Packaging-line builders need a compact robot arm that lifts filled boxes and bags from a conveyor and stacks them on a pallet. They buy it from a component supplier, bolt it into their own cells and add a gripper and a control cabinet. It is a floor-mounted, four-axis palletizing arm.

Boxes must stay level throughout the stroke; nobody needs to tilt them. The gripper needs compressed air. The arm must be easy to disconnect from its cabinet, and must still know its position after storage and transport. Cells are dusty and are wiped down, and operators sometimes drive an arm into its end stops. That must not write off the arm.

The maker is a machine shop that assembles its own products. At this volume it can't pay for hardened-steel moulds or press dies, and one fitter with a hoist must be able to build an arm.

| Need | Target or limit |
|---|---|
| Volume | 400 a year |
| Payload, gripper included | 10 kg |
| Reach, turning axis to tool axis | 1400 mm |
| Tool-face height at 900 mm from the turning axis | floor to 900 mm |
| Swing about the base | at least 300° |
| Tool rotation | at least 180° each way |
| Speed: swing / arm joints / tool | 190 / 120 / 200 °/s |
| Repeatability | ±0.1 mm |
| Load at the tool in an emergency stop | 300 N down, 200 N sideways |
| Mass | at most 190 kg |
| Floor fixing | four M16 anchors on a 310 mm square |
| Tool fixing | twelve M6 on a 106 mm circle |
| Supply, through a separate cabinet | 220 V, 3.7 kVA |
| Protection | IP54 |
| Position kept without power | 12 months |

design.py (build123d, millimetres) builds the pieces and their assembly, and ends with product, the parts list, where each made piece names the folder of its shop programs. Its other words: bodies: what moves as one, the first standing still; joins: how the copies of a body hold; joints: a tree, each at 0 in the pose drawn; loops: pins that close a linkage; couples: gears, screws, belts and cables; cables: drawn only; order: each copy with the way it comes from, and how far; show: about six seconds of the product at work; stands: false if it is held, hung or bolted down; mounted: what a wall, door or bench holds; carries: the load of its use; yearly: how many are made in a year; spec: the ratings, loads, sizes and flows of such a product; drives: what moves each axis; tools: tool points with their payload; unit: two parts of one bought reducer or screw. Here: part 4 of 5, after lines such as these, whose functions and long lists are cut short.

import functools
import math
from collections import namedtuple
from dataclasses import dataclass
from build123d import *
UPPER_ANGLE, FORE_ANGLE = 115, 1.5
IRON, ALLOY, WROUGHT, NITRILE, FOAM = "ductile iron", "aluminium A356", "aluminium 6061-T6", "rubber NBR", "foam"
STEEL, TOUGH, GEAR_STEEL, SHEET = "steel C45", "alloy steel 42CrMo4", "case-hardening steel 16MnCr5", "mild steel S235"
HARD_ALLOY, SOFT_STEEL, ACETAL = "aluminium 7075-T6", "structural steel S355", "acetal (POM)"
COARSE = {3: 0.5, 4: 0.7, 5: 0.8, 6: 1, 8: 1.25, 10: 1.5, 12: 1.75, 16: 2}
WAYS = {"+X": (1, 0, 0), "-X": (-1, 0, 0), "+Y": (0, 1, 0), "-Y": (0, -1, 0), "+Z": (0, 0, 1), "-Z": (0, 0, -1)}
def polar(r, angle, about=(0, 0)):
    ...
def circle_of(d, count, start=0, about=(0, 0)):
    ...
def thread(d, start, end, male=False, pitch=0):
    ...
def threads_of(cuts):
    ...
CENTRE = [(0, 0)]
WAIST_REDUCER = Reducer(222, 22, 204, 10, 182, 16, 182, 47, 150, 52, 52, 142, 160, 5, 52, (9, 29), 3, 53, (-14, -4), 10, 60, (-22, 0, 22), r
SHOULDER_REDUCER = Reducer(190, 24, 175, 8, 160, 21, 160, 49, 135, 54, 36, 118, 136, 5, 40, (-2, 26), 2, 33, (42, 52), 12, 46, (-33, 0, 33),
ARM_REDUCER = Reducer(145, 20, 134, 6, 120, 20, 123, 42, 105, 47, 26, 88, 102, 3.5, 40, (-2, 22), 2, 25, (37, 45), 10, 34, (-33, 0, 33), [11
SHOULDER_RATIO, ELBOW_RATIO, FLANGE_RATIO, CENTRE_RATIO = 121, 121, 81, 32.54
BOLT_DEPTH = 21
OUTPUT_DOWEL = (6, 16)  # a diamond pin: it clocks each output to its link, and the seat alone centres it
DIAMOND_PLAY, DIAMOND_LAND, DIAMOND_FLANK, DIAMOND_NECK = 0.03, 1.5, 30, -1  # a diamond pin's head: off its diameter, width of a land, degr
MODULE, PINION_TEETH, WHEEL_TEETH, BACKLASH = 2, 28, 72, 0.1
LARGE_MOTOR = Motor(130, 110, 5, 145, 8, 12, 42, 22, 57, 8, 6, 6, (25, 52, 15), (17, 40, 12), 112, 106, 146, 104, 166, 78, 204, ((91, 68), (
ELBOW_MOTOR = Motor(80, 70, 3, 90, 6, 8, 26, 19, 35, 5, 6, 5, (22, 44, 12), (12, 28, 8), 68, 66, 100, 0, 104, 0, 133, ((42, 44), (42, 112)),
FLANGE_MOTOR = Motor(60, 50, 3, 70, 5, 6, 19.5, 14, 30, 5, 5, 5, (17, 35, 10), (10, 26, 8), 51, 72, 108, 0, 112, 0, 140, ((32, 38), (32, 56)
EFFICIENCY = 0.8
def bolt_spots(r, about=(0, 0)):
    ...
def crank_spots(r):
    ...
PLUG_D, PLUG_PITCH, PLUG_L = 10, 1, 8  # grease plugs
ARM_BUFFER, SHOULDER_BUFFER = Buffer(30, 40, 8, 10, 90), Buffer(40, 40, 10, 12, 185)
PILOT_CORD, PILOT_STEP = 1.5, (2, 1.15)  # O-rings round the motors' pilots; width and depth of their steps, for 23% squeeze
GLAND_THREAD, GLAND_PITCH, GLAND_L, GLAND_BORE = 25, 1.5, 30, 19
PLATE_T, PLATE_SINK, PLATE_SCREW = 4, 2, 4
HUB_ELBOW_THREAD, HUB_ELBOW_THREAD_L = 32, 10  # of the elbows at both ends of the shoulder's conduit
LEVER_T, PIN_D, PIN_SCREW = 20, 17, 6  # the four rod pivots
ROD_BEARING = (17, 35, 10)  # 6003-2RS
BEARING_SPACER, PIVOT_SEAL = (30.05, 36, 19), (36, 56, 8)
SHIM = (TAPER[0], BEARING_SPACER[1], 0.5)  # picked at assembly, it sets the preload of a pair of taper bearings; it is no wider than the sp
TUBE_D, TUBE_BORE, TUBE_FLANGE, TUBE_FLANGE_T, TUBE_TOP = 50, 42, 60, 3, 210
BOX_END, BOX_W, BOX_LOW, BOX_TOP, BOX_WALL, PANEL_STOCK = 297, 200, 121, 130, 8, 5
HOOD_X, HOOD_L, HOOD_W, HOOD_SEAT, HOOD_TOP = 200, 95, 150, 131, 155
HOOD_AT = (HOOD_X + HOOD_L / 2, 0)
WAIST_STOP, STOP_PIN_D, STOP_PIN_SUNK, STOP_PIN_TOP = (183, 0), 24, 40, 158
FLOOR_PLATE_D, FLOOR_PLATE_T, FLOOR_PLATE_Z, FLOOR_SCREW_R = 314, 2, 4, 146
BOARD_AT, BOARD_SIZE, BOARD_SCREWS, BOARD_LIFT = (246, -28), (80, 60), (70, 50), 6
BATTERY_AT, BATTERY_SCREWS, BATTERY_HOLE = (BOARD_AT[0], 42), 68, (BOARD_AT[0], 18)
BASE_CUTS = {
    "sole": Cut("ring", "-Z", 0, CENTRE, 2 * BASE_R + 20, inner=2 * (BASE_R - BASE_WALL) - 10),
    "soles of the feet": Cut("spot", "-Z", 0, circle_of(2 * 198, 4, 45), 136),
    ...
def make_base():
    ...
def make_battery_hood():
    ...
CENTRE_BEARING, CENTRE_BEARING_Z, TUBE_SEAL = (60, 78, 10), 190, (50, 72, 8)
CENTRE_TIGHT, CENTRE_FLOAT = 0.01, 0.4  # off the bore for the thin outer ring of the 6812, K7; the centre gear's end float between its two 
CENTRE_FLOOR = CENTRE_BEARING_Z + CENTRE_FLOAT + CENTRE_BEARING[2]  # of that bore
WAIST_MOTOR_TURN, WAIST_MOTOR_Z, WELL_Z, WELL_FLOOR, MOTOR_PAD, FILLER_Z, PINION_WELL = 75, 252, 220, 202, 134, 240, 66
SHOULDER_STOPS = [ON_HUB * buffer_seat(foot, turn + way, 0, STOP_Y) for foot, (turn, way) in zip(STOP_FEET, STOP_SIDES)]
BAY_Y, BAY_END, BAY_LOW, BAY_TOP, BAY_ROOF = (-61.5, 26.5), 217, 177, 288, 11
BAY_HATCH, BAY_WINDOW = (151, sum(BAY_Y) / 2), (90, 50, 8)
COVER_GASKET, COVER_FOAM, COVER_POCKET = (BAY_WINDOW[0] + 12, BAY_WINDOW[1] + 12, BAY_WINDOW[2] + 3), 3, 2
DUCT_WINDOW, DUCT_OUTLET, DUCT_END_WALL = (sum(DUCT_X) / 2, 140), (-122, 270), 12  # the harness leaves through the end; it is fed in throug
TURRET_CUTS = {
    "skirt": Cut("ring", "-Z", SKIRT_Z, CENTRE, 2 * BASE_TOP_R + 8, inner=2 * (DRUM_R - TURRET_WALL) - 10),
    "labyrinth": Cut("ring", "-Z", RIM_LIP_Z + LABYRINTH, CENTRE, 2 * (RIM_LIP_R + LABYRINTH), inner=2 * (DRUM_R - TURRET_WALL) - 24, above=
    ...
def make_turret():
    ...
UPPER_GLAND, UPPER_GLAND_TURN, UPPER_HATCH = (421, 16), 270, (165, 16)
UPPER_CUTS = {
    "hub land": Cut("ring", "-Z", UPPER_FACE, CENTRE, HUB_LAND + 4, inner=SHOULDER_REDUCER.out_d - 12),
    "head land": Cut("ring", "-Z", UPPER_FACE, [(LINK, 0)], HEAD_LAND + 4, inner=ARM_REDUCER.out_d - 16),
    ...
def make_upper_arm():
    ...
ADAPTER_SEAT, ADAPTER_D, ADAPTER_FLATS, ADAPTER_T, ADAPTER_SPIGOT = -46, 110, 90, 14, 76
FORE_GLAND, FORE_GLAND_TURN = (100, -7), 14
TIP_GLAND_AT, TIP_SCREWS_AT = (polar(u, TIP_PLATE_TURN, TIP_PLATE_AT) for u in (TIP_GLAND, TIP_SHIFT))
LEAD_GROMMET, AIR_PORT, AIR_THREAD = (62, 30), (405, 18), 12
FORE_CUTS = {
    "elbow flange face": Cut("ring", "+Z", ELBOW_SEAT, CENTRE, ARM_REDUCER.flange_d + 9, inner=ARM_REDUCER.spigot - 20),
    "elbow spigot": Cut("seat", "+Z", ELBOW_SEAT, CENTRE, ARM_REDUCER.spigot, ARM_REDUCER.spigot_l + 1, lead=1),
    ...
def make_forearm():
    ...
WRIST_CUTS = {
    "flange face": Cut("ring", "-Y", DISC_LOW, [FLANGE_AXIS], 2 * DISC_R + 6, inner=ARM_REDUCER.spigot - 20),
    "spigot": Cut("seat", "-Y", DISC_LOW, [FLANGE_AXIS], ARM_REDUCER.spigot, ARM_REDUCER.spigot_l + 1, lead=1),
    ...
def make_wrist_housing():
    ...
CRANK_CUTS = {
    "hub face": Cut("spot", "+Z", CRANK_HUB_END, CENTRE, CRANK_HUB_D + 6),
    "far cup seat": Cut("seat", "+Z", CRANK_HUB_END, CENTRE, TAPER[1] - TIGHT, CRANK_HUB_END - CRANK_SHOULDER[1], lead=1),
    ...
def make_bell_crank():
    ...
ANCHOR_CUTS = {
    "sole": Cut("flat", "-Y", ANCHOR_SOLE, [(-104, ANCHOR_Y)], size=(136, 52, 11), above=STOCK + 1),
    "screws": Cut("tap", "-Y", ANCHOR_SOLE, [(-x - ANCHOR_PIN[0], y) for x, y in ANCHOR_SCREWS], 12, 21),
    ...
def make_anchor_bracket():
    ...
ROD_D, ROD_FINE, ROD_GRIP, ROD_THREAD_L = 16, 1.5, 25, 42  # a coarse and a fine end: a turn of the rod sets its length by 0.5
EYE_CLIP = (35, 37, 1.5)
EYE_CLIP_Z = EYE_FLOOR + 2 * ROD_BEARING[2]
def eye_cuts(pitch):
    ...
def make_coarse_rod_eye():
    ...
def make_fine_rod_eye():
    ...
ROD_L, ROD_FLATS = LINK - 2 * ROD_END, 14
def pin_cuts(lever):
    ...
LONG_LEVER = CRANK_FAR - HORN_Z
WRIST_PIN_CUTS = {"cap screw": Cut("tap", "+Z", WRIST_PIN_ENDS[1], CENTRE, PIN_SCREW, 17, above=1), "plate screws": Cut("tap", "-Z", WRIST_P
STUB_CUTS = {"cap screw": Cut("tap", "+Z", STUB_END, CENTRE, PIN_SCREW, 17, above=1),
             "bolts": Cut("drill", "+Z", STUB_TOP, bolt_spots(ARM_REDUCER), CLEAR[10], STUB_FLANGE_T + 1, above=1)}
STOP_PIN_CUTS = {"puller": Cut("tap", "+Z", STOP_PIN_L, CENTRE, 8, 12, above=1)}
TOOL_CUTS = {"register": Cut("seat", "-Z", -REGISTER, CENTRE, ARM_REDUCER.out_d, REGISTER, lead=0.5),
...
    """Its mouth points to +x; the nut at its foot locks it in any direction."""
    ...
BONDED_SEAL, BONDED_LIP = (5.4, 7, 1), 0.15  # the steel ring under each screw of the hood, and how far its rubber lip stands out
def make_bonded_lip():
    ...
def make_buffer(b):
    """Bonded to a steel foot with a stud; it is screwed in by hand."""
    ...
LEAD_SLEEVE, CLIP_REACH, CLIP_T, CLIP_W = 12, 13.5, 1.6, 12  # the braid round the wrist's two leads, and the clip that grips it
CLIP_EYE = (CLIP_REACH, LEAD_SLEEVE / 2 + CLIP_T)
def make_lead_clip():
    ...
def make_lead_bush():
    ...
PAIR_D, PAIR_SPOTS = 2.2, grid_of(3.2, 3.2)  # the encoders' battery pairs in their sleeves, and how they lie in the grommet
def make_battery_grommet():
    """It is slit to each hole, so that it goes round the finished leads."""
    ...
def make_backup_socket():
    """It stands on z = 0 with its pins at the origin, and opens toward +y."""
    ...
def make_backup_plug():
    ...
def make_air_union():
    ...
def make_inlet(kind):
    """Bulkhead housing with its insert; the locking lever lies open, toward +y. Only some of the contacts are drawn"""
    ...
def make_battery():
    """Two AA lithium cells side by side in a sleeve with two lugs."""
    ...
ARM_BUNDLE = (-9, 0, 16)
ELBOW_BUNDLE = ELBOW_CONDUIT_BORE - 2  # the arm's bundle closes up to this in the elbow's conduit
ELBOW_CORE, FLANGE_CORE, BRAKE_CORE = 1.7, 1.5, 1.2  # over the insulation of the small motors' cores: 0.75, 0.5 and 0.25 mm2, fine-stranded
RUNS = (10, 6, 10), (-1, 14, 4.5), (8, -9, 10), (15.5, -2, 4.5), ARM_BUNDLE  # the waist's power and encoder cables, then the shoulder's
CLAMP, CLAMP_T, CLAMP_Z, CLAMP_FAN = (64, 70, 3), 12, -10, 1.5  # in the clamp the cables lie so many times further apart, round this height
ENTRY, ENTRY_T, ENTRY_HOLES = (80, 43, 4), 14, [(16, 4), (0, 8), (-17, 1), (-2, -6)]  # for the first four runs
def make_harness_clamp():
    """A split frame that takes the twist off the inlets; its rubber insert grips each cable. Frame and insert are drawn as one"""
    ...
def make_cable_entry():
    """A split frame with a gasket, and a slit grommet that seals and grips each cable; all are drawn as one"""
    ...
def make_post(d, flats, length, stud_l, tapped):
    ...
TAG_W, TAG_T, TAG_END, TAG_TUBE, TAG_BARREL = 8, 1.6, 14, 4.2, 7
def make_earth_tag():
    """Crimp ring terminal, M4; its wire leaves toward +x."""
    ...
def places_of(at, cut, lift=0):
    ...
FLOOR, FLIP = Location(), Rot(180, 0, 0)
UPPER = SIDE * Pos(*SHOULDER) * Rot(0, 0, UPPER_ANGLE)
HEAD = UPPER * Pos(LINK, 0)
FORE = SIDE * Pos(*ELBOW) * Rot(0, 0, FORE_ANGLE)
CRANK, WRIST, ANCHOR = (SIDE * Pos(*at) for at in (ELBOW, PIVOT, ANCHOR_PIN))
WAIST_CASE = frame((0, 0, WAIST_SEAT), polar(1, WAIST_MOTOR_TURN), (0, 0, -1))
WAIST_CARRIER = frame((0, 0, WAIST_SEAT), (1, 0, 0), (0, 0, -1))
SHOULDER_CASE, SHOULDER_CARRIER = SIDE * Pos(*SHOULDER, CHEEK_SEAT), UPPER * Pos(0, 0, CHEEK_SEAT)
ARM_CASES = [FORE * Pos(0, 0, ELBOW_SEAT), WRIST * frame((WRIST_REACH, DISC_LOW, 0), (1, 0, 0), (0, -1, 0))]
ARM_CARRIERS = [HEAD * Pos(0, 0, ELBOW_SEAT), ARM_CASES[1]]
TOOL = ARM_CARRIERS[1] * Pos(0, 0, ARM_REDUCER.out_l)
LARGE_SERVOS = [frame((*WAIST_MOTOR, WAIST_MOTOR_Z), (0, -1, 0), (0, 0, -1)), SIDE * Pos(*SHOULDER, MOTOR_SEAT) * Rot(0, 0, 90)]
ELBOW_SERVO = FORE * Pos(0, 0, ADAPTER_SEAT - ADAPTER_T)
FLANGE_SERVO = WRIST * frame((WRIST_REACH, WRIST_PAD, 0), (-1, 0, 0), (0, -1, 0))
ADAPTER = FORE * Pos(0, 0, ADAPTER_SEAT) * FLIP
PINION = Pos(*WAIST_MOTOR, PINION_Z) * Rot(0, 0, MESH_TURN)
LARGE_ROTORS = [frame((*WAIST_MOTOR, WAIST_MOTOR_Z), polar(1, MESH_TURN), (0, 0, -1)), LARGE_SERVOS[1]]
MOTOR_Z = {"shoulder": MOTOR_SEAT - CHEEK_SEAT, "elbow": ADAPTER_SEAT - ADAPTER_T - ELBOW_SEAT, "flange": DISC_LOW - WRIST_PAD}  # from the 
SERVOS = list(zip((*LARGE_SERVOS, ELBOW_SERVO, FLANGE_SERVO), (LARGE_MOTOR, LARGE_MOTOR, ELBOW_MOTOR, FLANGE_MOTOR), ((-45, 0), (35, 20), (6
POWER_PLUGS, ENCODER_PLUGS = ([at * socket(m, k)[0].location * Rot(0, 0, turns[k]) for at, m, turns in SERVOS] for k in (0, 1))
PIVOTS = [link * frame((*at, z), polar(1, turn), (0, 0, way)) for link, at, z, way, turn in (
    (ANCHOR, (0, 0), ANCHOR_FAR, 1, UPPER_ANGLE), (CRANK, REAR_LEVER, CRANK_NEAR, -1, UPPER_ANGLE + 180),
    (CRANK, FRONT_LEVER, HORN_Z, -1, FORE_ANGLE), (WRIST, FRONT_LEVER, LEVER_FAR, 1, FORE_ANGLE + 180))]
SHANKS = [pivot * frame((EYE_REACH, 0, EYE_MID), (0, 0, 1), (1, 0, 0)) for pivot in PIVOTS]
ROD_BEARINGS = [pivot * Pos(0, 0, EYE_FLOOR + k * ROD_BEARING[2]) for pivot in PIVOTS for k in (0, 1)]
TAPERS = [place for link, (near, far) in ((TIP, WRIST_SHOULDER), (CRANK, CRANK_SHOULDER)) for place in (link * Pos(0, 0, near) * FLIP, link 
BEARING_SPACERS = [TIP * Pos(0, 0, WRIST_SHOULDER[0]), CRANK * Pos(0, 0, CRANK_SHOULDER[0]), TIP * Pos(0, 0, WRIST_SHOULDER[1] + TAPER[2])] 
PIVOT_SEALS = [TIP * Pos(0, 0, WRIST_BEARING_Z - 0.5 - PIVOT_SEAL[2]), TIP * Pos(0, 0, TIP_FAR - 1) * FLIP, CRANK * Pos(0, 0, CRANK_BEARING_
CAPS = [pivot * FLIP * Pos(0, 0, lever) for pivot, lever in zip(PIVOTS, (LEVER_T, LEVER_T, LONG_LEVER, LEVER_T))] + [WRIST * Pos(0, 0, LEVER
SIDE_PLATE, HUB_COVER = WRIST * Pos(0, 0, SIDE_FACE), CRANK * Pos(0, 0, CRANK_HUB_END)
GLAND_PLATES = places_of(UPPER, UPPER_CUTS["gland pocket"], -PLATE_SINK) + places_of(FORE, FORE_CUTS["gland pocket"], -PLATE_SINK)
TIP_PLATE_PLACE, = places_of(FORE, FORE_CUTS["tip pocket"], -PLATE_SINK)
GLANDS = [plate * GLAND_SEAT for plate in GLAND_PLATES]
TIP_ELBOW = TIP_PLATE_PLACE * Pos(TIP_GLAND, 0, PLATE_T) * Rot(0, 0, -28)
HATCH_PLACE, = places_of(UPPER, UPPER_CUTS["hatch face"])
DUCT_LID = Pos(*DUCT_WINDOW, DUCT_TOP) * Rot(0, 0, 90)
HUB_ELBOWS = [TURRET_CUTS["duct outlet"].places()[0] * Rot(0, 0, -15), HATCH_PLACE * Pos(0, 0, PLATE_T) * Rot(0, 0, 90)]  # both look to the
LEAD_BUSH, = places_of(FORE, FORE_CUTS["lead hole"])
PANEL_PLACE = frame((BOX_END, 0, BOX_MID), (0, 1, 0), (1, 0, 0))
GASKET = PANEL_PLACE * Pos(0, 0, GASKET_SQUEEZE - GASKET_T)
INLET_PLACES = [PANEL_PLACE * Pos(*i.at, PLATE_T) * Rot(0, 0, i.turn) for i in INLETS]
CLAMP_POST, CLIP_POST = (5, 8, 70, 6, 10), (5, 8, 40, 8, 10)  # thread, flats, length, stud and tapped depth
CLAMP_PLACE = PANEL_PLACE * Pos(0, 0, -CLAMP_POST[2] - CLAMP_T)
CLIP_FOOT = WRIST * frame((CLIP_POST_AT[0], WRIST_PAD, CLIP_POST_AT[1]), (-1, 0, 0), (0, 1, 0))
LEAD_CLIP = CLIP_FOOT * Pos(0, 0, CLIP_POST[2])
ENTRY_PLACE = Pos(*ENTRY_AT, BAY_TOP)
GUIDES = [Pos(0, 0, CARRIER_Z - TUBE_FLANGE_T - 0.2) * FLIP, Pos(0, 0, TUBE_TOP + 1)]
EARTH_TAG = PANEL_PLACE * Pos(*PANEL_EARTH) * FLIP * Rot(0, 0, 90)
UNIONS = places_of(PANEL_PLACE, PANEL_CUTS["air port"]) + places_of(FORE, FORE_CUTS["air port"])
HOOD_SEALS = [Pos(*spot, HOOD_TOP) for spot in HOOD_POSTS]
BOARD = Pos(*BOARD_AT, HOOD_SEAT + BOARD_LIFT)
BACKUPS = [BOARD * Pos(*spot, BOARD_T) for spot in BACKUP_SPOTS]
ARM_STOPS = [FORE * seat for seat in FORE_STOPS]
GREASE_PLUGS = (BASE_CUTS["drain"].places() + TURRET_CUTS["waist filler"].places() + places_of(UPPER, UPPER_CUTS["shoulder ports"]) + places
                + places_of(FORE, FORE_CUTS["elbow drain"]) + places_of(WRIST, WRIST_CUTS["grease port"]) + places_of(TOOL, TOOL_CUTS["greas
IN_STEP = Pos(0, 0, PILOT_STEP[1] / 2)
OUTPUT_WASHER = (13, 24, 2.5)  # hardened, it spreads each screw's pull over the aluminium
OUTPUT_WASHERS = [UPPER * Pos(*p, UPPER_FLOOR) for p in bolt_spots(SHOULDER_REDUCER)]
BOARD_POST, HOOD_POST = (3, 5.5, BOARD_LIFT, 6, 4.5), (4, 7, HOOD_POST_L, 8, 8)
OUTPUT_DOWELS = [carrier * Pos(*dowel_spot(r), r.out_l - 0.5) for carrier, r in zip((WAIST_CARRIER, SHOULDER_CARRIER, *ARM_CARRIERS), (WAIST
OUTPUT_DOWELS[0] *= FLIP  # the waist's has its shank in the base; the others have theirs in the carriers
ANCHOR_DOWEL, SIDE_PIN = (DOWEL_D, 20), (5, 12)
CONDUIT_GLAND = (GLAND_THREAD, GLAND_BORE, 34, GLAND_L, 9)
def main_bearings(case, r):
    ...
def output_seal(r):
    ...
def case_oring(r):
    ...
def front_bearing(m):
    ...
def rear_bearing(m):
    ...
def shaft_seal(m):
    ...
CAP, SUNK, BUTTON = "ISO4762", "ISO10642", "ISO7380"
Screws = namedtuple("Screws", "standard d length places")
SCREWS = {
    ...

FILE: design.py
    "Hatch screw": Screws(SUNK, PLATE_SCREW, 10, places_of(HATCH_PLACE, HATCH_CUTS["screws"])),
    "Lid screw": Screws(BUTTON, PLATE_SCREW, 8, TURRET_CUTS["duct screws"].places(DUCT_LID_T)),
    "Cover screw": Screws(BUTTON, PLATE_SCREW, 8, TURRET_COVER_CUTS["screws"].places()),
    "Entry screw": Screws(CAP, PLATE_SCREW, 20, TURRET_CUTS["entry screws"].places(ENTRY_T)),
    "Floor screw": Screws(BUTTON, PLATE_SCREW, 8, BASE_CUTS["floor screws"].places(FLOOR_PLATE_T)),
    "Clip screw": Screws(BUTTON, 5, 10, [LEAD_CLIP * Pos(0, 0, CLIP_T - 0.1)]),
    "Panel screw": Screws(CAP, 5, 12, BASE_CUTS["panel screws"].places(PLATE_T)),
    "Inlet screw": Screws(CAP, 4, 8, places_of(PANEL_PLACE, PANEL_CUTS["inlet screws"], 4)),
    "Earth screw": Screws(BUTTON, 4, 6, [EARTH_TAG * Pos(0, 0, TAG_T)]),
    "Clamp screw": Screws(BUTTON, 5, 20, [CLAMP_PLACE * Pos(*at) * FLIP for at in CLAMP_POSTS]),
    "Hood screw": Screws(BUTTON, 4, 10, [seal * Pos(0, 0, BONDED_SEAL[2]) for seal in HOOD_SEALS]),
    "Board screw": Screws(BUTTON, 3, 5, BASE_CUTS["board posts"].places(BOARD_LIFT + BOARD_T)),
    "Battery screw": Screws(CAP, 3, 8, BASE_CUTS["battery screws"].places(2)),
}


def screws(name):
    standard, d, length, places = SCREWS[name]
    screw = {CAP: make_cap_screw, SUNK: make_sunk_screw, BUTTON: make_button_screw}[standard](d, length)
    return [place * screw for place in places]


def each(places, piece):
    return [place * piece for place in places]


if __name__ == "__main__":
    assembly = Compound(children=[
        FLOOR * make_base(),  # Base-1
        FLOOR * make_turret(),  # Turret-1
        UPPER * make_upper_arm(),  # Upper arm-1
        FORE * make_forearm(),  # Forearm-1
        WRIST * make_wrist_housing(),  # Wrist housing-1
        SIDE_PLATE * make_side_plate(),  # Side plate-1
        TOOL * make_tool_flange(),  # Tool flange-1
        CRANK * make_bell_crank(),  # Bell crank-1
        ANCHOR * make_anchor_bracket(),  # Anchor bracket-1
        *each([shank * Pos(0, 0, -ROD_GRIP) for shank in SHANKS[::2]], make_rod()),  # Rod
        *each(PIVOTS[::2], make_coarse_rod_eye()),  # Coarse rod eye
        *each(PIVOTS[1::2], make_fine_rod_eye()),  # Fine rod eye
        *each(SHANKS[::2], make_nut(ROD_D, 24, 8)),  # Coarse rod nut
        *each(SHANKS[1::2], make_nut(ROD_D, 24, 8)),  # Fine rod nut
        *each([PIVOTS[k] for k in (0, 1, 3)], make_pivot_pin()),  # Pivot pin
        PIVOTS[2] * make_long_pivot_pin(),  # Long pivot pin-1
        *each(PIVOTS, make_pivot_spacer()),  # Pivot spacer
        *each(CAPS, make_pivot_cap()),  # Pivot cap
        *each(ROD_BEARINGS, make_inner_ring(ROD_BEARING)),  # Rod bearing inner ring
        *each(ROD_BEARINGS, make_outer_ring(ROD_BEARING)),  # Rod bearing outer ring
        *each([pivot * Pos(0, 0, EYE_CLIP_Z) for pivot in PIVOTS], make_circlip(*EYE_CLIP)),  # Eye circlip
        WRIST * make_wrist_pin(),  # Wrist pin-1
        HEAD * make_stub_shaft(),  # Stub shaft-1
        HUB_COVER * make_hub_cover(),  # Hub cover-1
        *each(TAPERS, make_taper_cup()),  # Taper bearing cup
        *each(TAPERS, make_taper_cone()),  # Taper bearing cone
        *each(BEARING_SPACERS, make_bearing_spacer()),  # Bearing spacer
        *each([spacer * Pos(0, 0, BEARING_SPACER[2]) for spacer in BEARING_SPACERS], make_ring(SHIM[0] + 0.1, *SHIM[1:])),  # Bearing shim
        *each(PIVOT_SEALS, make_lip_seal(*PIVOT_SEAL)),  # Pivot seal
        WAIST_CASE * make_reducer_case(WAIST_REDUCER),  # Waist reducer case-1
        WAIST_CARRIER * make_reducer_carrier(WAIST_REDUCER),  # Waist reducer carrier-1
        *each(main_bearings(WAIST_CASE, WAIST_REDUCER), make_main_bearing(WAIST_REDUCER)),  # Waist main bearing
        *each([WAIST_CARRIER * place for place in disc_places(WAIST_REDUCER)], make_cycloid_disc(WAIST_REDUCER)),  # Waist cycloid disc
        *each([WAIST_CARRIER * Pos(*p) for p in crank_spots(WAIST_REDUCER)], make_crankshaft(WAIST_REDUCER, CENTRE_RATIO)),  # Waist crankshaft
        WAIST_CASE * output_seal(WAIST_REDUCER),  # Waist output seal-1
        WAIST_CASE * case_oring(WAIST_REDUCER),  # Waist O-ring-1
        Rot(0, 0, WAIST_MOTOR_TURN) * make_centre_gear(),  # Centre gear-1
        *each([Pos(0, 0, z) for z in (CENTRE_GEAR_LOW, CENTRE_BEARING_Z + CENTRE_FLOAT)], make_motor_bearing(*CENTRE_BEARING)),  # Centre gear bearing
        PINION * make_waist_pinion(),  # Waist pinion-1
        FLOOR * make_cable_tube(),  # Cable tube-1
        *each(GUIDES, make_cable_guide()),  # Cable guide
        Pos(0, 0, FLOOR_PLATE_Z) * make_floor_plate(),  # Floor plate-1
        Pos(0, 0, CENTRE_FLOOR + TUBE_SEAL[2] + 0.5) * FLIP * make_lip_seal(*TUBE_SEAL),  # Tube seal-1
        SHOULDER_CASE * make_reducer_case(SHOULDER_REDUCER),  # Shoulder reducer case-1
        SHOULDER_CARRIER * make_reducer_carrier(SHOULDER_REDUCER),  # Shoulder reducer carrier-1
        *each(main_bearings(SHOULDER_CASE, SHOULDER_REDUCER), make_main_bearing(SHOULDER_REDUCER)),  # Shoulder main bearing
        *each([SHOULDER_CARRIER * place for place in disc_places(SHOULDER_REDUCER)], make_cycloid_disc(SHOULDER_REDUCER)),  # Shoulder cycloid disc
        *each([SHOULDER_CARRIER * Pos(*p) for p in crank_spots(SHOULDER_REDUCER)], make_crankshaft(SHOULDER_REDUCER, SHOULDER_RATIO)),  # Shoulder crankshaft
        SHOULDER_CASE * output_seal(SHOULDER_REDUCER),  # Shoulder output seal-1
        SHOULDER_CASE * case_oring(SHOULDER_REDUCER),  # Shoulder O-ring-1
        LARGE_SERVOS[1] * make_input_gear(SHOULDER_REDUCER, LARGE_MOTOR, SHOULDER_RATIO, MOTOR_Z["shoulder"]),  # Shoulder input gear-1
        *each(ARM_CASES, make_reducer_case(ARM_REDUCER)),  # Arm reducer case
        *each(ARM_CARRIERS, make_reducer_carrier(ARM_REDUCER)),  # Arm reducer carrier
        *each([place for case in ARM_CASES for place in main_bearings(case, ARM_REDUCER)], make_main_bearing(ARM_REDUCER)),  # Arm main bearing
        *each([carrier * place for carrier in ARM_CARRIERS for place in disc_places(ARM_REDUCER)], make_cycloid_disc(ARM_REDUCER)),  # Arm cycloid disc
        *each([ARM_CARRIERS[0] * Pos(*p) for p in crank_spots(ARM_REDUCER)], make_crankshaft(ARM_REDUCER, ELBOW_RATIO)),  # Elbow crankshaft
        *each([ARM_CARRIERS[1] * Pos(*p) for p in crank_spots(ARM_REDUCER)], make_crankshaft(ARM_REDUCER, FLANGE_RATIO)),  # Flange crankshaft
        *each(ARM_CASES, output_seal(ARM_REDUCER)),  # Arm output seal
        *each(ARM_CASES, case_oring(ARM_REDUCER)),  # Arm O-ring
        ELBOW_SERVO * make_input_gear(ARM_REDUCER, ELBOW_MOTOR, ELBOW_RATIO, MOTOR_Z["elbow"]),  # Elbow input gear-1
        FLANGE_SERVO * make_input_gear(ARM_REDUCER, FLANGE_MOTOR, FLANGE_RATIO, MOTOR_Z["flange"]),  # Flange input gear-1
        *each(LARGE_SERVOS, make_motor_housing(LARGE_MOTOR)),  # Large servo housing
        *each(LARGE_SERVOS, make_stator(LARGE_MOTOR)),  # Large servo stator
        *each(LARGE_ROTORS, make_rotor(LARGE_MOTOR)),  # Large servo rotor
        *each(LARGE_SERVOS, front_bearing(LARGE_MOTOR)),  # Large servo front bearing
        *each(LARGE_SERVOS, rear_bearing(LARGE_MOTOR)),  # Large servo rear bearing
        *each(LARGE_SERVOS, shaft_seal(LARGE_MOTOR)),  # Large servo seal
        *each(LARGE_SERVOS, make_brake(LARGE_MOTOR)),  # Large servo brake
        *each(LARGE_SERVOS, make_encoder(LARGE_MOTOR)),  # Large servo encoder
        *each(LARGE_SERVOS, make_encoder_cover(LARGE_MOTOR)),  # Large servo cover
        *each(LARGE_SERVOS, IN_STEP * make_oring(LARGE_MOTOR.pilot, PILOT_CORD)),  # Large pilot O-ring
        ELBOW_SERVO * IN_STEP * make_oring(ELBOW_MOTOR.pilot, PILOT_CORD),  # Elbow pilot O-ring-1
        FLANGE_SERVO * IN_STEP * make_oring(FLANGE_MOTOR.pilot, PILOT_CORD),  # Flange pilot O-ring-1
        ADAPTER * FLIP * IN_STEP * make_oring(ADAPTER_SPIGOT, PILOT_CORD),  # Adapter O-ring-1
        ADAPTER * make_motor_adapter(),  # Motor adapter-1
        ELBOW_SERVO * make_motor_housing(ELBOW_MOTOR),  # Elbow servo housing-1

        ELBOW_SERVO * make_stator(ELBOW_MOTOR),  # Elbow servo stator-1
        ELBOW_SERVO * make_rotor(ELBOW_MOTOR),  # Elbow servo rotor-1
        ELBOW_SERVO * front_bearing(ELBOW_MOTOR),  # Elbow servo front bearing-1
        ELBOW_SERVO * rear_bearing(ELBOW_MOTOR),  # Elbow servo rear bearing-1
        ELBOW_SERVO * shaft_seal(ELBOW_MOTOR),  # Elbow servo seal-1
        ELBOW_SERVO * make_brake(ELBOW_MOTOR),  # Elbow servo brake-1
        ELBOW_SERVO * make_encoder(ELBOW_MOTOR),  # Elbow servo encoder-1
        ELBOW_SERVO * make_encoder_cover(ELBOW_MOTOR),  # Elbow servo cover-1
        FLANGE_SERVO * make_motor_housing(FLANGE_MOTOR),  # Flange servo housing-1
        FLANGE_SERVO * make_stator(FLANGE_MOTOR),  # Flange servo stator-1
        FLANGE_SERVO * make_rotor(FLANGE_MOTOR),  # Flange servo rotor-1
        FLANGE_SERVO * front_bearing(FLANGE_MOTOR),  # Flange servo front bearing-1
        FLANGE_SERVO * rear_bearing(FLANGE_MOTOR),  # Flange servo rear bearing-1
        FLANGE_SERVO * shaft_seal(FLANGE_MOTOR),  # Flange servo seal-1
        FLANGE_SERVO * make_brake(FLANGE_MOTOR),  # Flange servo brake-1
        FLANGE_SERVO * make_encoder(FLANGE_MOTOR),  # Flange servo encoder-1
        FLANGE_SERVO * make_encoder_cover(FLANGE_MOTOR),  # Flange servo cover-1
        *each(POWER_PLUGS[:2], make_plug(*plug_sizes(LARGE_MOTOR)[0])),  # Large power plug
        *each(ENCODER_PLUGS[:2], make_plug(*plug_sizes(LARGE_MOTOR)[1])),  # Large encoder plug
        *each(POWER_PLUGS[2:], make_plug(*plug_sizes(ELBOW_MOTOR)[0])),  # Small power plug
        *each(ENCODER_PLUGS[2:], make_plug(*plug_sizes(ELBOW_MOTOR)[1])),  # Small encoder plug
        *each(GLAND_PLATES, make_gland_plate()),  # Gland plate
        TIP_PLATE_PLACE * make_tip_plate(),  # Tip plate-1
        *each(GLANDS, make_gland(*CONDUIT_GLAND)),  # Conduit gland
        TIP_ELBOW * make_elbow_gland(),  # Elbow gland-1
        LEAD_BUSH * make_lead_bush(),  # Lead bush-1
        HATCH_PLACE * make_hatch(),  # Hatch-1
        DUCT_LID * make_duct_lid(),  # Duct lid-1
        *each(HUB_ELBOWS, make_conduit_elbow()),  # Conduit elbow
        FLOOR * make_turret_cover(),  # Turret cover-1
        Pos(*BAY_HATCH, BAY_TOP - COVER_POCKET) * make_cover_gasket(),  # Cover gasket-1
        ENTRY_PLACE * make_cable_entry(),  # Cable entry-1
        CLIP_FOOT * make_post(*CLIP_POST),  # Clip post-1
        LEAD_CLIP * make_lead_clip(),  # Lead clip-1
        GASKET * make_panel_gasket(),  # Panel gasket-1
        PANEL_PLACE * make_connector_panel(),  # Connector panel-1
        INLET_PLACES[0] * make_inlet(POWER_INLET),  # Power inlet-1
        INLET_PLACES[1] * make_inlet(SIGNAL_INLET),  # Signal inlet-1
        EARTH_TAG * make_earth_tag(),  # Earth tag-1
        *each(UNIONS, make_air_union()),  # Air union
        *each([PANEL_PLACE * Pos(*at) * FLIP for at in CLAMP_POSTS], make_post(*CLAMP_POST)),  # Clamp post
        CLAMP_PLACE * make_harness_clamp(),  # Harness clamp-1
        Pos(*HOOD_AT, HOOD_SEAT) * make_hood_gasket(),  # Hood gasket-1
        *each(BASE_CUTS["hood posts"].places(), make_post(*HOOD_POST)),  # Hood post
        Pos(*BATTERY_HOLE, HOOD_SEAT) * make_battery_grommet(),  # Battery grommet-1
        FLOOR * make_battery_hood(),  # Battery hood-1
        *each(HOOD_SEALS, make_ring(*BONDED_SEAL)),  # Bonded seal ring
        *each(HOOD_SEALS, make_bonded_lip()),  # Bonded seal lip
        BOARD * make_battery_board(),  # Battery board-1
        *each(BACKUPS, make_backup_socket()),  # Backup socket
        *each(BACKUPS, make_backup_plug()),  # Backup plug
        *each(BASE_CUTS["board posts"].places(), make_post(*BOARD_POST)),  # Board post
        Pos(*BATTERY_AT, HOOD_SEAT) * make_battery(),  # Battery pack-1
        Pos(*WAIST_STOP, BOX_LOW - STOP_PIN_SUNK) * make_stop_pin(),  # Stop pin-1
        *each(SHOULDER_STOPS, make_buffer(SHOULDER_BUFFER)),  # Shoulder buffer
        *each(ARM_STOPS, make_buffer(ARM_BUFFER)),  # Arm buffer
        *each(OUTPUT_WASHERS, make_ring(*OUTPUT_WASHER)),  # Output washer
        *each(GREASE_PLUGS, make_grease_plug()),  # Grease plug
        *each(OUTPUT_DOWELS, make_diamond_pin(*OUTPUT_DOWEL)),  # Output dowel
        TURRET_CUTS["anchor dowels"].places(-ANCHOR_DOWEL[1] / 2)[0] * make_dowel(*ANCHOR_DOWEL),  # Anchor dowel-1
        TURRET_CUTS["anchor dowels"].places()[1] * make_diamond_pin(*ANCHOR_DOWEL),  # Anchor diamond dowel-1
        *each(places_of(WRIST, WRIST_CUTS["side dowel"], -7), make_dowel(*SIDE_PIN)),  # Side plate dowel
        *screws("Waist carrier screw"),  # Waist carrier screw
        *screws("Waist case screw"),  # Waist case screw
        *screws("Pinion screw"),  # Pinion screw
        *screws("Large servo screw"),  # Large servo screw
        *screws("Shoulder case screw"),  # Shoulder case screw
        *screws("Shoulder gear screw"),  # Shoulder gear screw
        *screws("Shoulder output screw"),  # Shoulder output screw
        *screws("Arm case screw"),  # Arm case screw
        *screws("Elbow output screw"),  # Elbow output screw
        *screws("Elbow gear screw"),  # Elbow gear screw
        *screws("Adapter screw"),  # Adapter screw
        *screws("Elbow servo screw"),  # Elbow servo screw
        *screws("Flange servo screw"),  # Flange servo screw
        *screws("Flange gear screw"),  # Flange gear screw
        *screws("Tool flange screw"),  # Tool flange screw
        *screws("Wrist pin screw"),  # Wrist pin screw
        *screws("Side plate screw"),  # Side plate screw
        *screws("Pivot cap screw"),  # Pivot cap screw
        *screws("Hub cover screw"),  # Hub cover screw
        *screws("Anchor screw"),  # Anchor screw
        *screws("Plate screw"),  # Plate screw
        *screws("Hatch screw"),  # Hatch screw
        *screws("Lid screw"),  # Lid screw
        *screws("Cover screw"),  # Cover screw
        *screws("Entry screw"),  # Entry screw
        *screws("Floor screw"),  # Floor screw
        *screws("Clip screw"),  # Clip screw
        *screws("Panel screw"),  # Panel screw
        *screws("Inlet screw"),  # Inlet screw
        *screws("Earth screw"),  # Earth screw
        *screws("Clamp screw"),  # Clamp screw
        *screws("Hood screw"),  # Hood screw
        *screws("Board screw"),  # Board screw
        *screws("Battery screw"),  # Battery screw
    ])


# ---------------------------------------------------------------- the product
def copies(piece, *numbers):
    """Copies of a piece by number; all of a kind of screw, or else the first, if none is given."""
    return [f"{piece}-{k}" for k in numbers or range(1, len(SCREWS[piece].places) + 1 if piece in SCREWS else 2)]


def firsts(*pieces):
    return [copy for piece in pieces for copy in copies(piece)]


def span(piece, first, last):
    return copies(piece, *range(first, last + 1))


def point(place, *at):
    return list((place * Pos(*at)).position) if at else list(place.position)


def heading(place, *way):
    return list((Vector(point(place, *(way or (0, 0, 1)))) - place.position).normalized())


def made(name, material, finish, cuts=None, threads=()):
    planned = [*threads_of(cuts or {}), *threads]
    return {name: {"folder": name.lower().replace(" ", "_"), "material": material, "finish": finish} | ({"threads": planned} if planned else {})}


def bought(name, text, material, finish, grams, *threads):
    return {name: {"bought": text, "material": material, "finish": finish, "grams": round(grams, 2)} | ({"threads": list(threads)} if threads else {})}


def diamond_piece(name, d, length, grams):
    return bought(name, f"diamond dowel pin {d} p6 x {length}, head {d - DIAMOND_PLAY:g}, lands {DIAMOND_LAND}, hardened and ground", "steel", GROUND, grams)


def stud(d, length, pitch=0):
    return thread(d, (0, 0, 0), (0, 0, -length), True, pitch)


def post_piece(name, d, flats, length, stud_l, tapped, material="brass", finish="brass"):
    text = f"male-female hexagon standoff M{d} x {length:g} + {stud_l}, {flats} across flats, {material}"
    return bought(name, text, material, finish, 0.007 * flats ** 2 * length, thread(d, (0, 0, -1.5 * COARSE[d]), (0, 0, -stud_l), True), thread(d, (0, 0, length), (0, 0, length - tapped)))


def buffer_piece(name, b):
    text = f"stop buffer {b.d} x {b.length} with stud M{b.stud} x {b.stud_l}, polyurethane 90 Shore A, {b.joules} J"
    return bought(name, text, "polyurethane and steel", "#f07a22 plastic", 0.0015 * b.d ** 2 * b.length, stud(b.stud, b.stud_l))


def reducer_pieces(name, text, r):
    case, carrier, bearing, cycloid, _ = r.grams
    bolts = [thread(r.bolt, (*p, r.out_l), (*p, r.out_l - BOLT_DEPTH)) for p in bolt_spots(r)]
    return (bought(f"{name} reducer case", text, "steel", BLACK_STEEL, case) | bought(f"{name} reducer carrier", text, "steel", BLACK_STEEL, carrier, *bolts)
            | bought(f"{name} main bearing", text, "bearing steel", GROUND, bearing) | bought(f"{name} cycloid disc", text, "bearing steel", GROUND, cycloid)
            | bought(f"{name} output seal", text, "rubber NBR", RUBBER, r.out_d / 4) | bought(f"{name} O-ring", text, "rubber NBR", RUBBER, r.spigot / 80))


def servo_pieces(name, text, m):
    sockets = [thread(size, face.origin, face.origin - face.z_dir * 6.5, pitch=1) for face, size, _ in (socket(m, 0), socket(m, 1))]
    on_cover = m.sockets[1][1] > m.tail_l
    parts = (("housing", "aluminium", BLACK, 0.32, sockets[:2 - on_cover]), ("stator", "electrical steel and copper", "copper", 0.3, []),
             ("rotor", "steel", "steel", 0.2, [thread(m.tap, (0, 0, m.shaft_l), (0, 0, m.shaft_l - 20))]), ("front bearing", "bearing steel", GROUND, 0.015, []),
             ("rear bearing", "bearing steel", GROUND, 0.007, []), ("seal", "rubber NBR", RUBBER, 0.0006, []), ("brake", "steel", "zinc steel", 0.12, []),
             ("encoder", "PBT", "green plastic", 0.012, []), ("cover", "aluminium", BLACK, 0.025, sockets[2 - on_cover:]))
    return {key: entry for part, material, finish, share, threads in parts for key, entry in bought(f"{name} servo {part}", text, material, finish, share * m.grams, *threads).items()}


def servo_fixed(name, k=1):
    return [f"{name} servo {part}-{k}" for part in ("housing", "stator", "front bearing", "rear bearing", "seal", "brake", "encoder", "cover")]


def reducer_case(name, k=1):
    return [f"{name} reducer case-{k}", *copies(f"{name} main bearing", 2 * k - 1, 2 * k), f"{name} output seal-{k}", f"{name} O-ring-{k}"]


def reducer_output(name, joint, r, k=1):
    return [f"{name} reducer carrier-{k}", *copies(f"{name} cycloid disc", 2 * k - 1, 2 * k), *span(f"{joint} crankshaft", 1, r.cranks)]


PINS, EYES = ["Pivot pin-1", "Pivot pin-2", "Long pivot pin-1", "Pivot pin-3"], ["Coarse rod eye-1", "Fine rod eye-1", "Coarse rod eye-2", "Fine rod eye-2"]
ROD_NUTS = [eye.replace("eye", "nut") for eye in EYES]


def on_lever(k):
    return [PINS[k - 1], f"Pivot spacer-{k}", f"Pivot cap-{k}", f"Pivot cap screw-{k}", *copies("Rod bearing inner ring", 2 * k - 1, 2 * k)]


def on_rod(k):
    return [EYES[k - 1], ROD_NUTS[k - 1], f"Eye circlip-{k}", *copies("Rod bearing outer ring", 2 * k - 1, 2 * k)]


def put(names, place, travel, way=(0, 0, 1)):
    """They come along the place's z, or another of its ways."""
    return {"put": [names] if isinstance(names, str) else names, "from": heading(place, *way), "travel": travel}


def drive_in(name, first=1, last=0):
    kind = SCREWS[name]
    return put(span(name, first, last or len(kind.places)), kind.places[first - 1], kind.length + 2)


def group(name, first, *steps):
    return {"group": name, "steps": [{"put": [first] if isinstance(first, str) else first}, *steps]}


BACK = (0, 0, -1)


def rod_steps(name, k):
    """The rod is set to length in a jig and slid in between its levers; then the pins go in."""
    eyes = [group(f"eye {j}", EYES[j - 1], *[put([f"Rod bearing inner ring-{b}", f"Rod bearing outer ring-{b}"], PIVOTS[j - 1], 30) for b in (2 * j - 1, 2 * j)],
                  put(f"Eye circlip-{j}", PIVOTS[j - 1], 10), put(f"Pivot spacer-{j}", PIVOTS[j - 1], 10, BACK)) for j in (2 * k - 1, 2 * k)]
    ends = [put(names, SHANKS[j - 1], 45, BACK) for j in (2 * k - 1, 2 * k) for names in (ROD_NUTS[j - 1], f"@eye {j}")]
    pins = [step for j in (2 * k - 1, 2 * k) for step in (put(PINS[j - 1], PIVOTS[j - 1], 115 if j == 3 else 55), put(f"Pivot cap-{j}", CAPS[j - 1], 10), drive_in("Pivot cap screw", j, j))]
    return [*eyes, group(name, f"Rod-{k}", *ends), put(f"@{name}", PIVOTS[2 * k - 2], 80, (0, 1 if k == 1 else -1, 0)), *pins]


def plug_steps(size, k, joint):
    return [put(f"{size} power plug-{k}", POWER_PLUGS[joint], 8), put(f"{size} encoder plug-{k}", ENCODER_PLUGS[joint], 8)]


def plate_steps(k):
    return [put(f"Gland plate-{k}", GLAND_PLATES[k - 1], 10), drive_in("Plate screw", 4 * k - 3, 4 * k), put(f"Conduit gland-{k}", GLANDS[k - 1], 12)]


def hinge(name, on, moves, place, way=None, **more):
    return {"name": name, "type": "hinge", "on": on, "moves": moves, "at": point(place), "axis": way or heading(place)} | more


def drive(joint, name, k, m, ratio, rated, peak, speed):
    """The lower of what the motor and the reducer give."""
    torque = m.torque * ratio * EFFICIENCY
    return {"joint": joint, "by": [f"{name} servo stator-{k}", f"{name} servo rotor-{k}"], "rated": min(int(torque), rated), "peak": min(int(3 * torque), peak), "speed": speed, "brake": True}


def via(body, place, *points):
    """Points of a cable on one body, each (x, y, z, way) in the place's coordinates."""
    return [(body, Vector(point(place, *p[:3])), Vector(heading(place, *WAYS.get(p[3], p[3])))) for p in points]


def beside(points, u, v):
    """A cable that keeps its place in a bundle; where the bundle begins, u lies along Y and v points down."""
    side, before, out = Vector(0, 1, 0), points[0][2], []
    for body, at, way in points:
        side, before = side - (before + way) * (side.dot(way) / (1 + before.dot(way))), way
        out.append((body, at + side * u + way.cross(side) * v, way))
    return out


def strand(d, turn, stripped=0, spot=(0, 0)):
    """One line of the arm's bundle, at this angle round its middle. stripped: its diameter in the elbow's conduit, if it has no jacket there; spot: one core's place in it."""
    wide, close = (beside(HARNESS, *polar(room / 2, turn, spot)) for room in (ARM_BUNDLE[2] - d, ELBOW_BUNDLE - (stripped or d)))
    return wide[:JACKET_END + 1] + close[JACKET_END + 1:-1] + wide[-1:]


def cable(d, points, finish="black rubber"):
    return {"d": d, "finish": finish, "through": [[body, [round(c, 2) for c in at], [round(c, 3) for c in way]] for body, at, way in points]}


def motor_lead(start, d, core, turn, end):
    """A small motor's lead: in its jacket up to the elbow, across it as six insulated cores, five of them round one, and in its jacket again to the plug."""
    jacket = strand(d, turn)
    cores = zip([BRAKE_CORE] * 2 + [core] * 4, CENTRE + circle_of(BRAKE_CORE + core, 5))
    crossing = [cable(size, strand(d, turn, BRAKE_CORE + 2 * core, spot)[JACKET_END:], BLACK_PLASTIC) for size, spot in cores]
    return [cable(d, start + jacket[:JACKET_END + 1]), *crossing, cable(d, jacket[-1:] + end)]


def from_inlet(k, aside, up):
    return via("base", PANEL_PLACE, (INLETS[k].at[0] + aside, INLETS[k].at[1] + up, PLATE_T - 14, "-Z"))


def into_plug(body, joint, k):
    _, d, length = plug_sizes(SERVOS[joint][1])[k]
    return via(body, (POWER_PLUGS, ENCODER_PLUGS)[k][joint], (d / 2 + 2, 0, length / 2, "-X"))


# From the clamp the harness makes one loose turn on the floor plate before it rises. With 1.1 m free, the waist twists it by 155 degrees a metre,
# and the turn pays out when the panel is drawn off
LOOP_R, LOOP_Z, LOOP_BEND = 108, 27, 46
TRUNK = (via("base", FLOOR, (170, 0, 46, "-X"), *[(*polar(LOOP_R, turn), LOOP_Z, (*polar(1, turn - 90), 0)) for turn in (-55, -125, -195, -270)],
             (LOOP_BEND, LOOP_R, LOOP_Z, "+X"), (LOOP_BEND + LOOP_R / 2, LOOP_R / 2, LOOP_Z, "-Y"), (LOOP_BEND, 0, LOOP_Z, "-X"), (0, 0, LOOP_Z + LOOP_BEND, "+Z"))
         + via("turret", FLOOR, (0, 0, TUBE_TOP + 8, "+Z")))


def up_the_tube(run):
    x, y, _ = run
    return via("base", CLAMP_PLACE, *[(CLAMP_FAN * y, CLAMP_Z + CLAMP_FAN * x, z, "-Z") for z in (CLAMP_T + 1, -1)]) + beside(TRUNK, y, -x)


def out_of_the_bay(k):
    return up_the_tube(RUNS[k]) + via("turret", ENTRY_PLACE, (*ENTRY_HOLES[k], -2, "+Z"), (*ENTRY_HOLES[k], ENTRY_T + 4, "+Z"))


def round_the_elbow(body, place):
    """Through a conduit elbow, from its thread to its mouth."""
    return via(body, place, (0, 0, -HUB_ELBOW_THREAD_L, "+Z"), (0, 0, HUB_ELBOW_RISE, "+Z"), (HUB_ELBOW_R, *HUB_ELBOW_MOUTH[1:], "+X"), (*HUB_ELBOW_MOUTH, "+X"))


def backward(points):
    return [(body, at, -way) for body, at, way in points[::-1]]


# The shoulder's conduit, 700 between its elbows, rolls up and out behind the hub in one upright plane. Over the joint's range it bends to R 93 at the least and stays 24 clear of the links;
# the five lines fill 31% of its bore
# The elbow's conduit is 480 between its glands, and bends to R 64 at the least. Its glands hold only the conduit: the lines slide through them, with slack in both arms.
# The two motor leads are stripped of their jackets through that conduit and both its glands. Their cores run on uncut, and each jacket ends in a shrink boot inside the arm
# In both conduits the lines are greased and laid up like a rope, in four and in three whole turns, so that a full stroke changes none by more than 1 and 2 in length.
# They are drawn without the lay
OUT_OF_DUCT, INTO_ARM = round_the_elbow("turret", HUB_ELBOWS[0]), backward(round_the_elbow("upper arm", HUB_ELBOWS[1]))
HUB_CONDUIT = OUT_OF_DUCT[-1:] + via("turret", FLOOR, (114, 207, 295, (1, 0, 0.2)), (227, 200, 408, "+Z"), (128, 193, 524, (-1, 0, 0.35))) + INTO_ARM[:1]
ELBOW_CONDUIT = (via("upper arm", GLANDS[0], (0, 0, GLAND_L, "+Z")) + via("upper arm", FLOOR, (-19, -131, 820, (-0.2, -1, 0.1)))
                 + via("forearm", FLOOR, (-49, -217, 884, (-0.25, -0.17, 1)), (-62, -177, 957, (0.1, 1, 0.5))) + via("forearm", GLANDS[1], (0, 0, GLAND_L, "-Z")))
HARNESS = (up_the_tube(ARM_BUNDLE) + via("turret", FLOOR, (-58, -16, 264, (-1, -0.2, 0)), (-84, -22, 264, "-X"), (DUCT_WINDOW[0], 20, 262, "+Y"))
           + OUT_OF_DUCT + HUB_CONDUIT[1:-1] + INTO_ARM + via("upper arm", UPPER, (UPPER_HATCH[0] + 40, UPPER_HATCH[1], 110, "+X"), (UPPER_GLAND[0] - 35, UPPER_GLAND[1] + 6, 112, "+X"))
           + via("upper arm", GLANDS[0], (0, 0, -GLAND_PLATE_H, "+Z")) + ELBOW_CONDUIT + via("forearm", GLANDS[1], (0, 0, -GLAND_PLATE_H, "-Z")))
JACKET_END = len(HARNESS) - len(ELBOW_CONDUIT) - 2  # the harness's point under the upper arm's gland
TIP_LEAD = (via("forearm", TIP_ELBOW, (ELBOW_R, 0, ELBOW_RISE + ELBOW_R, "+X")) + via("wrist", FLOOR, (-555, -92, 1030, "-X"))
            + via("wrist", LEAD_CLIP, *[(CLIP_EYE[0], y, CLIP_EYE[1], "+Y") for y in (-CLIP_W / 2, CLIP_W / 2)]))


def to_the_elbow(u, k):
    return via("forearm", FORE, (78 + 0.6 * u, 13 + 0.8 * u, -14, (-1, 1, 0))) + via("forearm", LEAD_BUSH, (u, 0, -9, "+Z"), (u, 0, 2, "+Z")) + into_plug("forearm", 2, k)


def to_the_wrist(u, k):
    inside = via("forearm", FORE, (FORE_GLAND[0] + 32, FORE_GLAND[1], -6, "+X"), (390, 8, -8, "+X"), (TIP_GLAND_AT[0] - 30, TIP_GLAND_AT[1] - 2, -13, "+X"))
    bend = via("forearm", TIP_ELBOW, (0, 0, -8, "+Z"), (0, 0, ELBOW_RISE, "+Z"))
    across_bend = Vector(heading(TIP_ELBOW, 0, 1, 0)) * u
    in_gland = [(body, at + across_bend, way) for body, at, way in inside + bend + TIP_LEAD[:1]]
    return in_gland + [(body, at - Vector(0, 0, u), way) for body, at, way in TIP_LEAD[1:]] + into_plug("wrist", 3, k)


def battery_lead(u):
    pack = via("base", FLOOR, (BATTERY_AT[0] + 27, BATTERY_AT[1] + u, HOOD_SEAT + 11, "+X"), (BATTERY_AT[0] + 40 + u, BATTERY_AT[1] - 14, HOOD_SEAT + 11, "-Y"))
    return pack + via("base", BOARD, (BOARD_SOCKET_X + u, BOARD_SIZE[1] / 2 - 5, 4, "-Y"))


# The encoder leads of waist, shoulder, elbow and flange lie at these heights on the signal inlet. Behind it each battery pair leaves its lead at a shrink boot,
# and runs on in a sleeve to its own plug, with slack for drawing the panel off
ENCODER_ASIDE, ENCODER_ROWS, BREAKOUT = -8, (0, 16, -14, -21), 14
BACKUP_TRUNK = via("base", FLOOR, (*BATTERY_HOLE, HOOD_SEAT - 3, "-Z"), (*BATTERY_HOLE, HOOD_SEAT - 17, "-Z"), (232, 42, 100, (-0.5, 1, 0)), (196, 56, 100, "-X"), (180, 67, 87, (0, 1, -1)), (196, 78, 74, "+X"))


def encoder_end(k):
    (body, at, way), = from_inlet(1, ENCODER_ASIDE, ENCODER_ROWS[k])
    return [(body, at, way), (body, at + way * BREAKOUT, way)]


ENCODER_LEADS = [encoder_end(0) + out_of_the_bay(1) + via("turret", FLOOR, (-5, -18, 345, (-1, 0.6, 1)), (-24, 24, 405, "+Z")) + into_plug("turret", 0, 1),
                 encoder_end(1) + out_of_the_bay(3) + via("turret", FLOOR, (-50, -110, 440, (-0.6, -0.6, 1))) + into_plug("turret", 1, 1),
                 encoder_end(2) + strand(4.5, 355) + to_the_elbow(-3.6, 1),
                 encoder_end(3) + strand(4.5, 50) + to_the_wrist(-3, 1)]


def battery_pair(k):
    """From its plug on the board to the boot; from there on it is the third pair inside its encoder's lead."""
    breakout = ENCODER_LEADS[k][1]
    boot = Pos(breakout[1])
    plug = via("base", BACKUPS[k], (0, BACKUP_MOUTH + BACKUP_GRIP, BACKUP_SOCKET[2] / 2, "+Y"))
    return plug + beside(BACKUP_TRUNK, *PAIR_SPOTS[(0, 3, 2, 1)[k]][::-1]) + via("base", boot, (-5, 25, 0, "+X"), (10, 10, 0, "-Y")) + [breakout]


ORANGE, BLACK, BLACK_STEEL, GROUND, RUBBER, BLACK_PLASTIC = "#f9691a paint", "#1c1c1e paint", "blackened steel", "ground steel", "black rubber", "black plastic"
RV50, RV40, RV20 = "hollow cycloidal reducer RV-50C, 490 Nm", "cycloidal reducer RV-40E, 412 Nm", "cycloidal reducer RV-20E, 167 Nm"
SERVO = "AC servo motor, {} mm frame, 220 V {} W, with 24 V brake of {} Nm and 17-bit multi-turn encoder"
SEALED = "ball bearing 6003-2RS, 17 x 35 x 10, with two rubber seals, greased for life"
INLET_TEXT = "heavy-duty connector, size {}, bulkhead housing with gasket, lever, earth contact, {}, 250 V, IP65"
BONDED = "bonded seal M4, 4.5 x 7 x 1, nitrile"
PAINTED_SCREWS = ("Plate screw", "Pivot cap screw", "Hatch screw", "Lid screw", "Cover screw", "Hub cover screw", "Wrist pin screw", "Side plate screw")
WAIST_RATIO = CENTRE_RATIO * WHEEL_TEETH / PINION_TEETH
INNER_ANGLE = 180 - UPPER_ANGLE + FORE_ANGLE
UPWARD, ACROSS = [0, 0, 1], [0, 1, 0]

product = {
    "name": "Four-axis palletizing robot, 10 kg, 1400 mm",
    "yearly": 400,

    # The iron is GJS-500-7 and the cast aluminium is aged to T6; the foam is closed-cell EPDM
    # Screws go in with thread locker; output faces, the flanges of the tube and the stub shaft, gland plates, hatch, duct lid and floor plate are bedded in liquid gasket. Neither is drawn, nor is the grease
    "pieces": (
        made("Base", IRON, BLACK, BASE_CUTS) | made("Turret", IRON, ORANGE, TURRET_CUTS) | made("Upper arm", ALLOY, ORANGE, UPPER_CUTS) | made("Forearm", ALLOY, ORANGE, FORE_CUTS)
        | made("Wrist housing", ALLOY, ORANGE, WRIST_CUTS) | made("Side plate", WROUGHT, ORANGE) | made("Tool flange", HARD_ALLOY, "black anodised", TOOL_CUTS)
        | made("Bell crank", ALLOY, ORANGE, CRANK_CUTS) | made("Anchor bracket", IRON, ORANGE, ANCHOR_CUTS)
        | made("Rod", STEEL, ORANGE, threads=[thread(ROD_D, (0, 0, 0), (0, 0, ROD_THREAD_L), True), thread(ROD_D, (0, 0, ROD_L), (0, 0, ROD_L - ROD_THREAD_L), True, ROD_FINE)])
        | made("Coarse rod eye", IRON, ORANGE, eye_cuts(COARSE[ROD_D])) | made("Fine rod eye", IRON, ORANGE, eye_cuts(ROD_FINE))
        | made("Pivot pin", TOUGH, ORANGE, pin_cuts(LEVER_T)) | made("Long pivot pin", TOUGH, ORANGE, pin_cuts(LONG_LEVER)) | made("Pivot spacer", STEEL, BLACK_STEEL)
        | made("Pivot cap", STEEL, ORANGE) | made("Wrist pin", TOUGH, BLACK_STEEL, WRIST_PIN_CUTS) | made("Stub shaft", TOUGH, BLACK_STEEL, STUB_CUTS)
        | made("Hub cover", WROUGHT, ORANGE) | made("Cable tube", STEEL, BLACK_STEEL) | made("Waist pinion", GEAR_STEEL, GROUND)
        | made("Motor adapter", WROUGHT, BLACK, ADAPTER_CUTS) | made("Gland plate", WROUGHT, ORANGE, GLAND_PLATE_CUTS) | made("Tip plate", SHEET, ORANGE, TIP_PLATE_CUTS)
        | made("Hatch", SHEET, ORANGE, HATCH_CUTS) | made("Duct lid", SHEET, ORANGE) | made("Turret cover", SHEET, ORANGE) | made("Battery hood", ALLOY, BLACK) | made("Connector panel", SHEET, BLACK, PANEL_CUTS)
        | made("Panel gasket", NITRILE, RUBBER) | made("Hood gasket", FOAM, RUBBER) | made("Battery board", "FR4", "green")
        | made("Bearing spacer", STEEL, BLACK_STEEL) | made("Stop pin", SOFT_STEEL, BLACK_STEEL, STOP_PIN_CUTS) | made("Cable guide", ACETAL, "white plastic")
        | made("Floor plate", SHEET, BLACK) | made("Cover gasket", FOAM, RUBBER)
        | reducer_pieces("Waist", RV50, WAIST_REDUCER) | reducer_pieces("Shoulder", RV40, SHOULDER_REDUCER) | reducer_pieces("Arm", RV20, ARM_REDUCER)
        | bought("Waist crankshaft", RV50, "steel", GROUND, WAIST_REDUCER.grams[4]) | bought("Centre gear", RV50, "steel", GROUND, 2000)
        | bought("Centre gear bearing", RV50, "bearing steel", GROUND, 105)
        | bought("Shoulder crankshaft", RV40, "steel", GROUND, SHOULDER_REDUCER.grams[4]) | bought("Shoulder input gear", RV40, "steel", GROUND, 270)
        | bought("Elbow crankshaft", RV20, "steel", GROUND, ARM_REDUCER.grams[4]) | bought("Elbow input gear", RV20, "steel", GROUND, 230)
        | bought("Flange crankshaft", RV20, "steel", GROUND, ARM_REDUCER.grams[4]) | bought("Flange input gear", RV20, "steel", GROUND, 250)
        | servo_pieces("Large", SERVO.format(130, 1500, 12), LARGE_MOTOR) | servo_pieces("Elbow", SERVO.format(80, 750, 4), ELBOW_MOTOR) | servo_pieces("Flange", SERVO.format(60, 400, 1.3), FLANGE_MOTOR)
        | bought("Large power plug", "keyed angled plug M23, 6 poles, 630 V 28 A", "zinc", BLACK, 70, stud(23, 6, 1))
        | bought("Large encoder plug", "keyed angled plug M23, 9 poles, shielded", "zinc", BLACK, 60, stud(23, 6, 1))
        | bought("Small power plug", "keyed angled plug M12, M-coded, 6 poles, 630 V 8 A", "PA6", BLACK_PLASTIC, 12, stud(12, 6, 1))
        | bought("Small encoder plug", "keyed angled plug M12, 8 poles, shielded", "PA6", BLACK_PLASTIC, 12, stud(12, 6, 1))
        | bought("Rod bearing inner ring", SEALED, "bearing steel 100Cr6", GROUND, 14) | bought("Rod bearing outer ring", SEALED, "bearing steel 100Cr6", GROUND, 25)
        | {"Coarse rod nut": {"bought": "ISO4035 M16", "finish": ORANGE}, "Fine rod nut": {"bought": "ISO4035 M16x1.5", "finish": ORANGE},
           "Anchor dowel": {"bought": "ISO2338 {}x{}".format(*ANCHOR_DOWEL)},
           "Side plate dowel": {"bought": "ISO2338 {}x{}".format(*SIDE_PIN)}, "Output washer": {"bought": "ISO7089 M12", "finish": BLACK_STEEL}}
        | {f"{name} O-ring": {"bought": f"ORING {d}x{PILOT_CORD}"} for name, d in (
            ("Large pilot", LARGE_MOTOR.pilot), ("Elbow pilot", ELBOW_MOTOR.pilot), ("Flange pilot", FLANGE_MOTOR.pilot), ("Adapter", ADAPTER_SPIGOT))}
        | bought("Bearing shim", "precision shim ring {} x {} x {}, steel".format(*SHIM), "steel", "steel", 1.2)
        | diamond_piece("Output dowel", *OUTPUT_DOWEL, 2.8) | diamond_piece("Anchor diamond dowel", *ANCHOR_DOWEL, 6)
        | bought("Taper bearing cup", "taper roller bearing 32006, 30 x 55 x 17", "bearing steel 100Cr6", GROUND, 56)
        | bought("Taper bearing cone", "taper roller bearing 32006, 30 x 55 x 17", "bearing steel 100Cr6", GROUND, 114)
        | bought("Eye circlip", "bore circlip DIN 472 35 x 1.5, groove 37 x 1.6", "spring steel", BLACK_STEEL, 3.5)
        | bought("Pivot seal", "rotary shaft seal {} x {} x {}, type A, nbr".format(*PIVOT_SEAL), "rubber", RUBBER, 22) | bought("Tube seal", "rotary shaft seal 50 x 72 x 8, type A, nbr", "rubber", RUBBER, 34)
        | bought("Conduit gland", f"conduit gland M25 x 1.5 for {ELBOW_CONDUIT_D} conduit, IP66", "PA6", BLACK_PLASTIC, 18, stud(GLAND_THREAD, CONDUIT_GLAND[4], GLAND_PITCH))
        | bought("Conduit elbow", f"90 degree conduit elbow M{HUB_ELBOW_THREAD} x {GLAND_PITCH} for {HUB_CONDUIT_D} conduit, with lock nut, removable back and cable clamp, IP66", "PA6", BLACK_PLASTIC, 45,
                 stud(HUB_ELBOW_THREAD, HUB_ELBOW_THREAD_L, GLAND_PITCH))
        | bought("Elbow gland", "angled cable gland M25 x 1.5 with a two-hole insert, IP66", "PA6", BLACK_PLASTIC, 20, stud(GLAND_THREAD, 6, GLAND_PITCH))
        # The inserts of the elbows and the elbow gland, and the lead bush, have a tight hole for each cable; each is drawn with one bore
        | bought("Cable entry", "split cable entry frame, size 6 B, with gasket and four slit grommets, IP54", "PA6", BLACK_PLASTIC, 45)
        | bought("Lead clip", f"rubber-lined P-clip DIN 3016, {LEAD_SLEEVE} x {CLIP_W}, M5", "steel and EPDM", BLACK_PLASTIC, 6)
        | bought("Lead bush", "rubber lead bush for a 16 hole", "rubber", RUBBER, 1)
        | bought("Power inlet", INLET_TEXT.format("10 B", "modular crimp insert of 6 poles 40 A and 20 poles 10 A"), "aluminium", "grey paint", 190)
        | bought("Signal inlet", INLET_TEXT.format("6 B", "shield clamp and 24-pole crimp insert of 10 A"), "aluminium", "grey paint", 140)
        | bought("Harness clamp", "split cable clamp with rubber grommet insert, for five cables", "PA6", BLACK_PLASTIC, 60)
        | bought("Battery grommet", f"slit sealing grommet for a 12 hole and four leads of {PAIR_D}", "rubber", RUBBER, 1)
        | bought("Backup socket", "keyed side-entry socket JST S2B-PH-K, 2 poles", "PA66", "white plastic", 0.15)
        | bought("Backup plug", "keyed plug JST PHR-2 with two crimp contacts", "PA66", "white plastic", 0.1)
        | bought("Bonded seal ring", BONDED, "zinc steel", "zinc steel", 0.12) | bought("Bonded seal lip", BONDED, "rubber", RUBBER, 0.01)
        | bought("Earth tag", "bare ring terminal 2.5 mm2, M4", "copper, tinned", "tin", 1.2)
        | bought("Air union", "push-in bulkhead union M12 x 1, 6 mm tube, 10 bar", "brass", "nickel", 18, stud(AIR_THREAD, 9, 1))
        | bought("Battery pack", "encoder battery, two ER14505 primary cells in parallel, 3.6 V 5.4 Ah, with diodes, fuse and lead", "PVC", "blue plastic", 42)
        | post_piece("Board post", *BOARD_POST) | post_piece("Hood post", *HOOD_POST) | post_piece("Clamp post", *CLAMP_POST) | post_piece("Clip post", *CLIP_POST, "steel", BLACK_STEEL)
        | buffer_piece("Shoulder buffer", SHOULDER_BUFFER) | buffer_piece("Arm buffer", ARM_BUFFER)
        | bought("Grease plug", "taper screw plug DIN906 M10x1, steel, hexagon socket 5", "steel", "zinc steel", 4, stud(PLUG_D, PLUG_L, PLUG_PITCH))
        | {name: {"bought": f"{s.standard} M{s.d}x{s.length}", "finish": ORANGE if name in PAINTED_SCREWS else BLACK_STEEL} for name, s in SCREWS.items()}),
    "bodies": {
        "base": ["Base-1"],
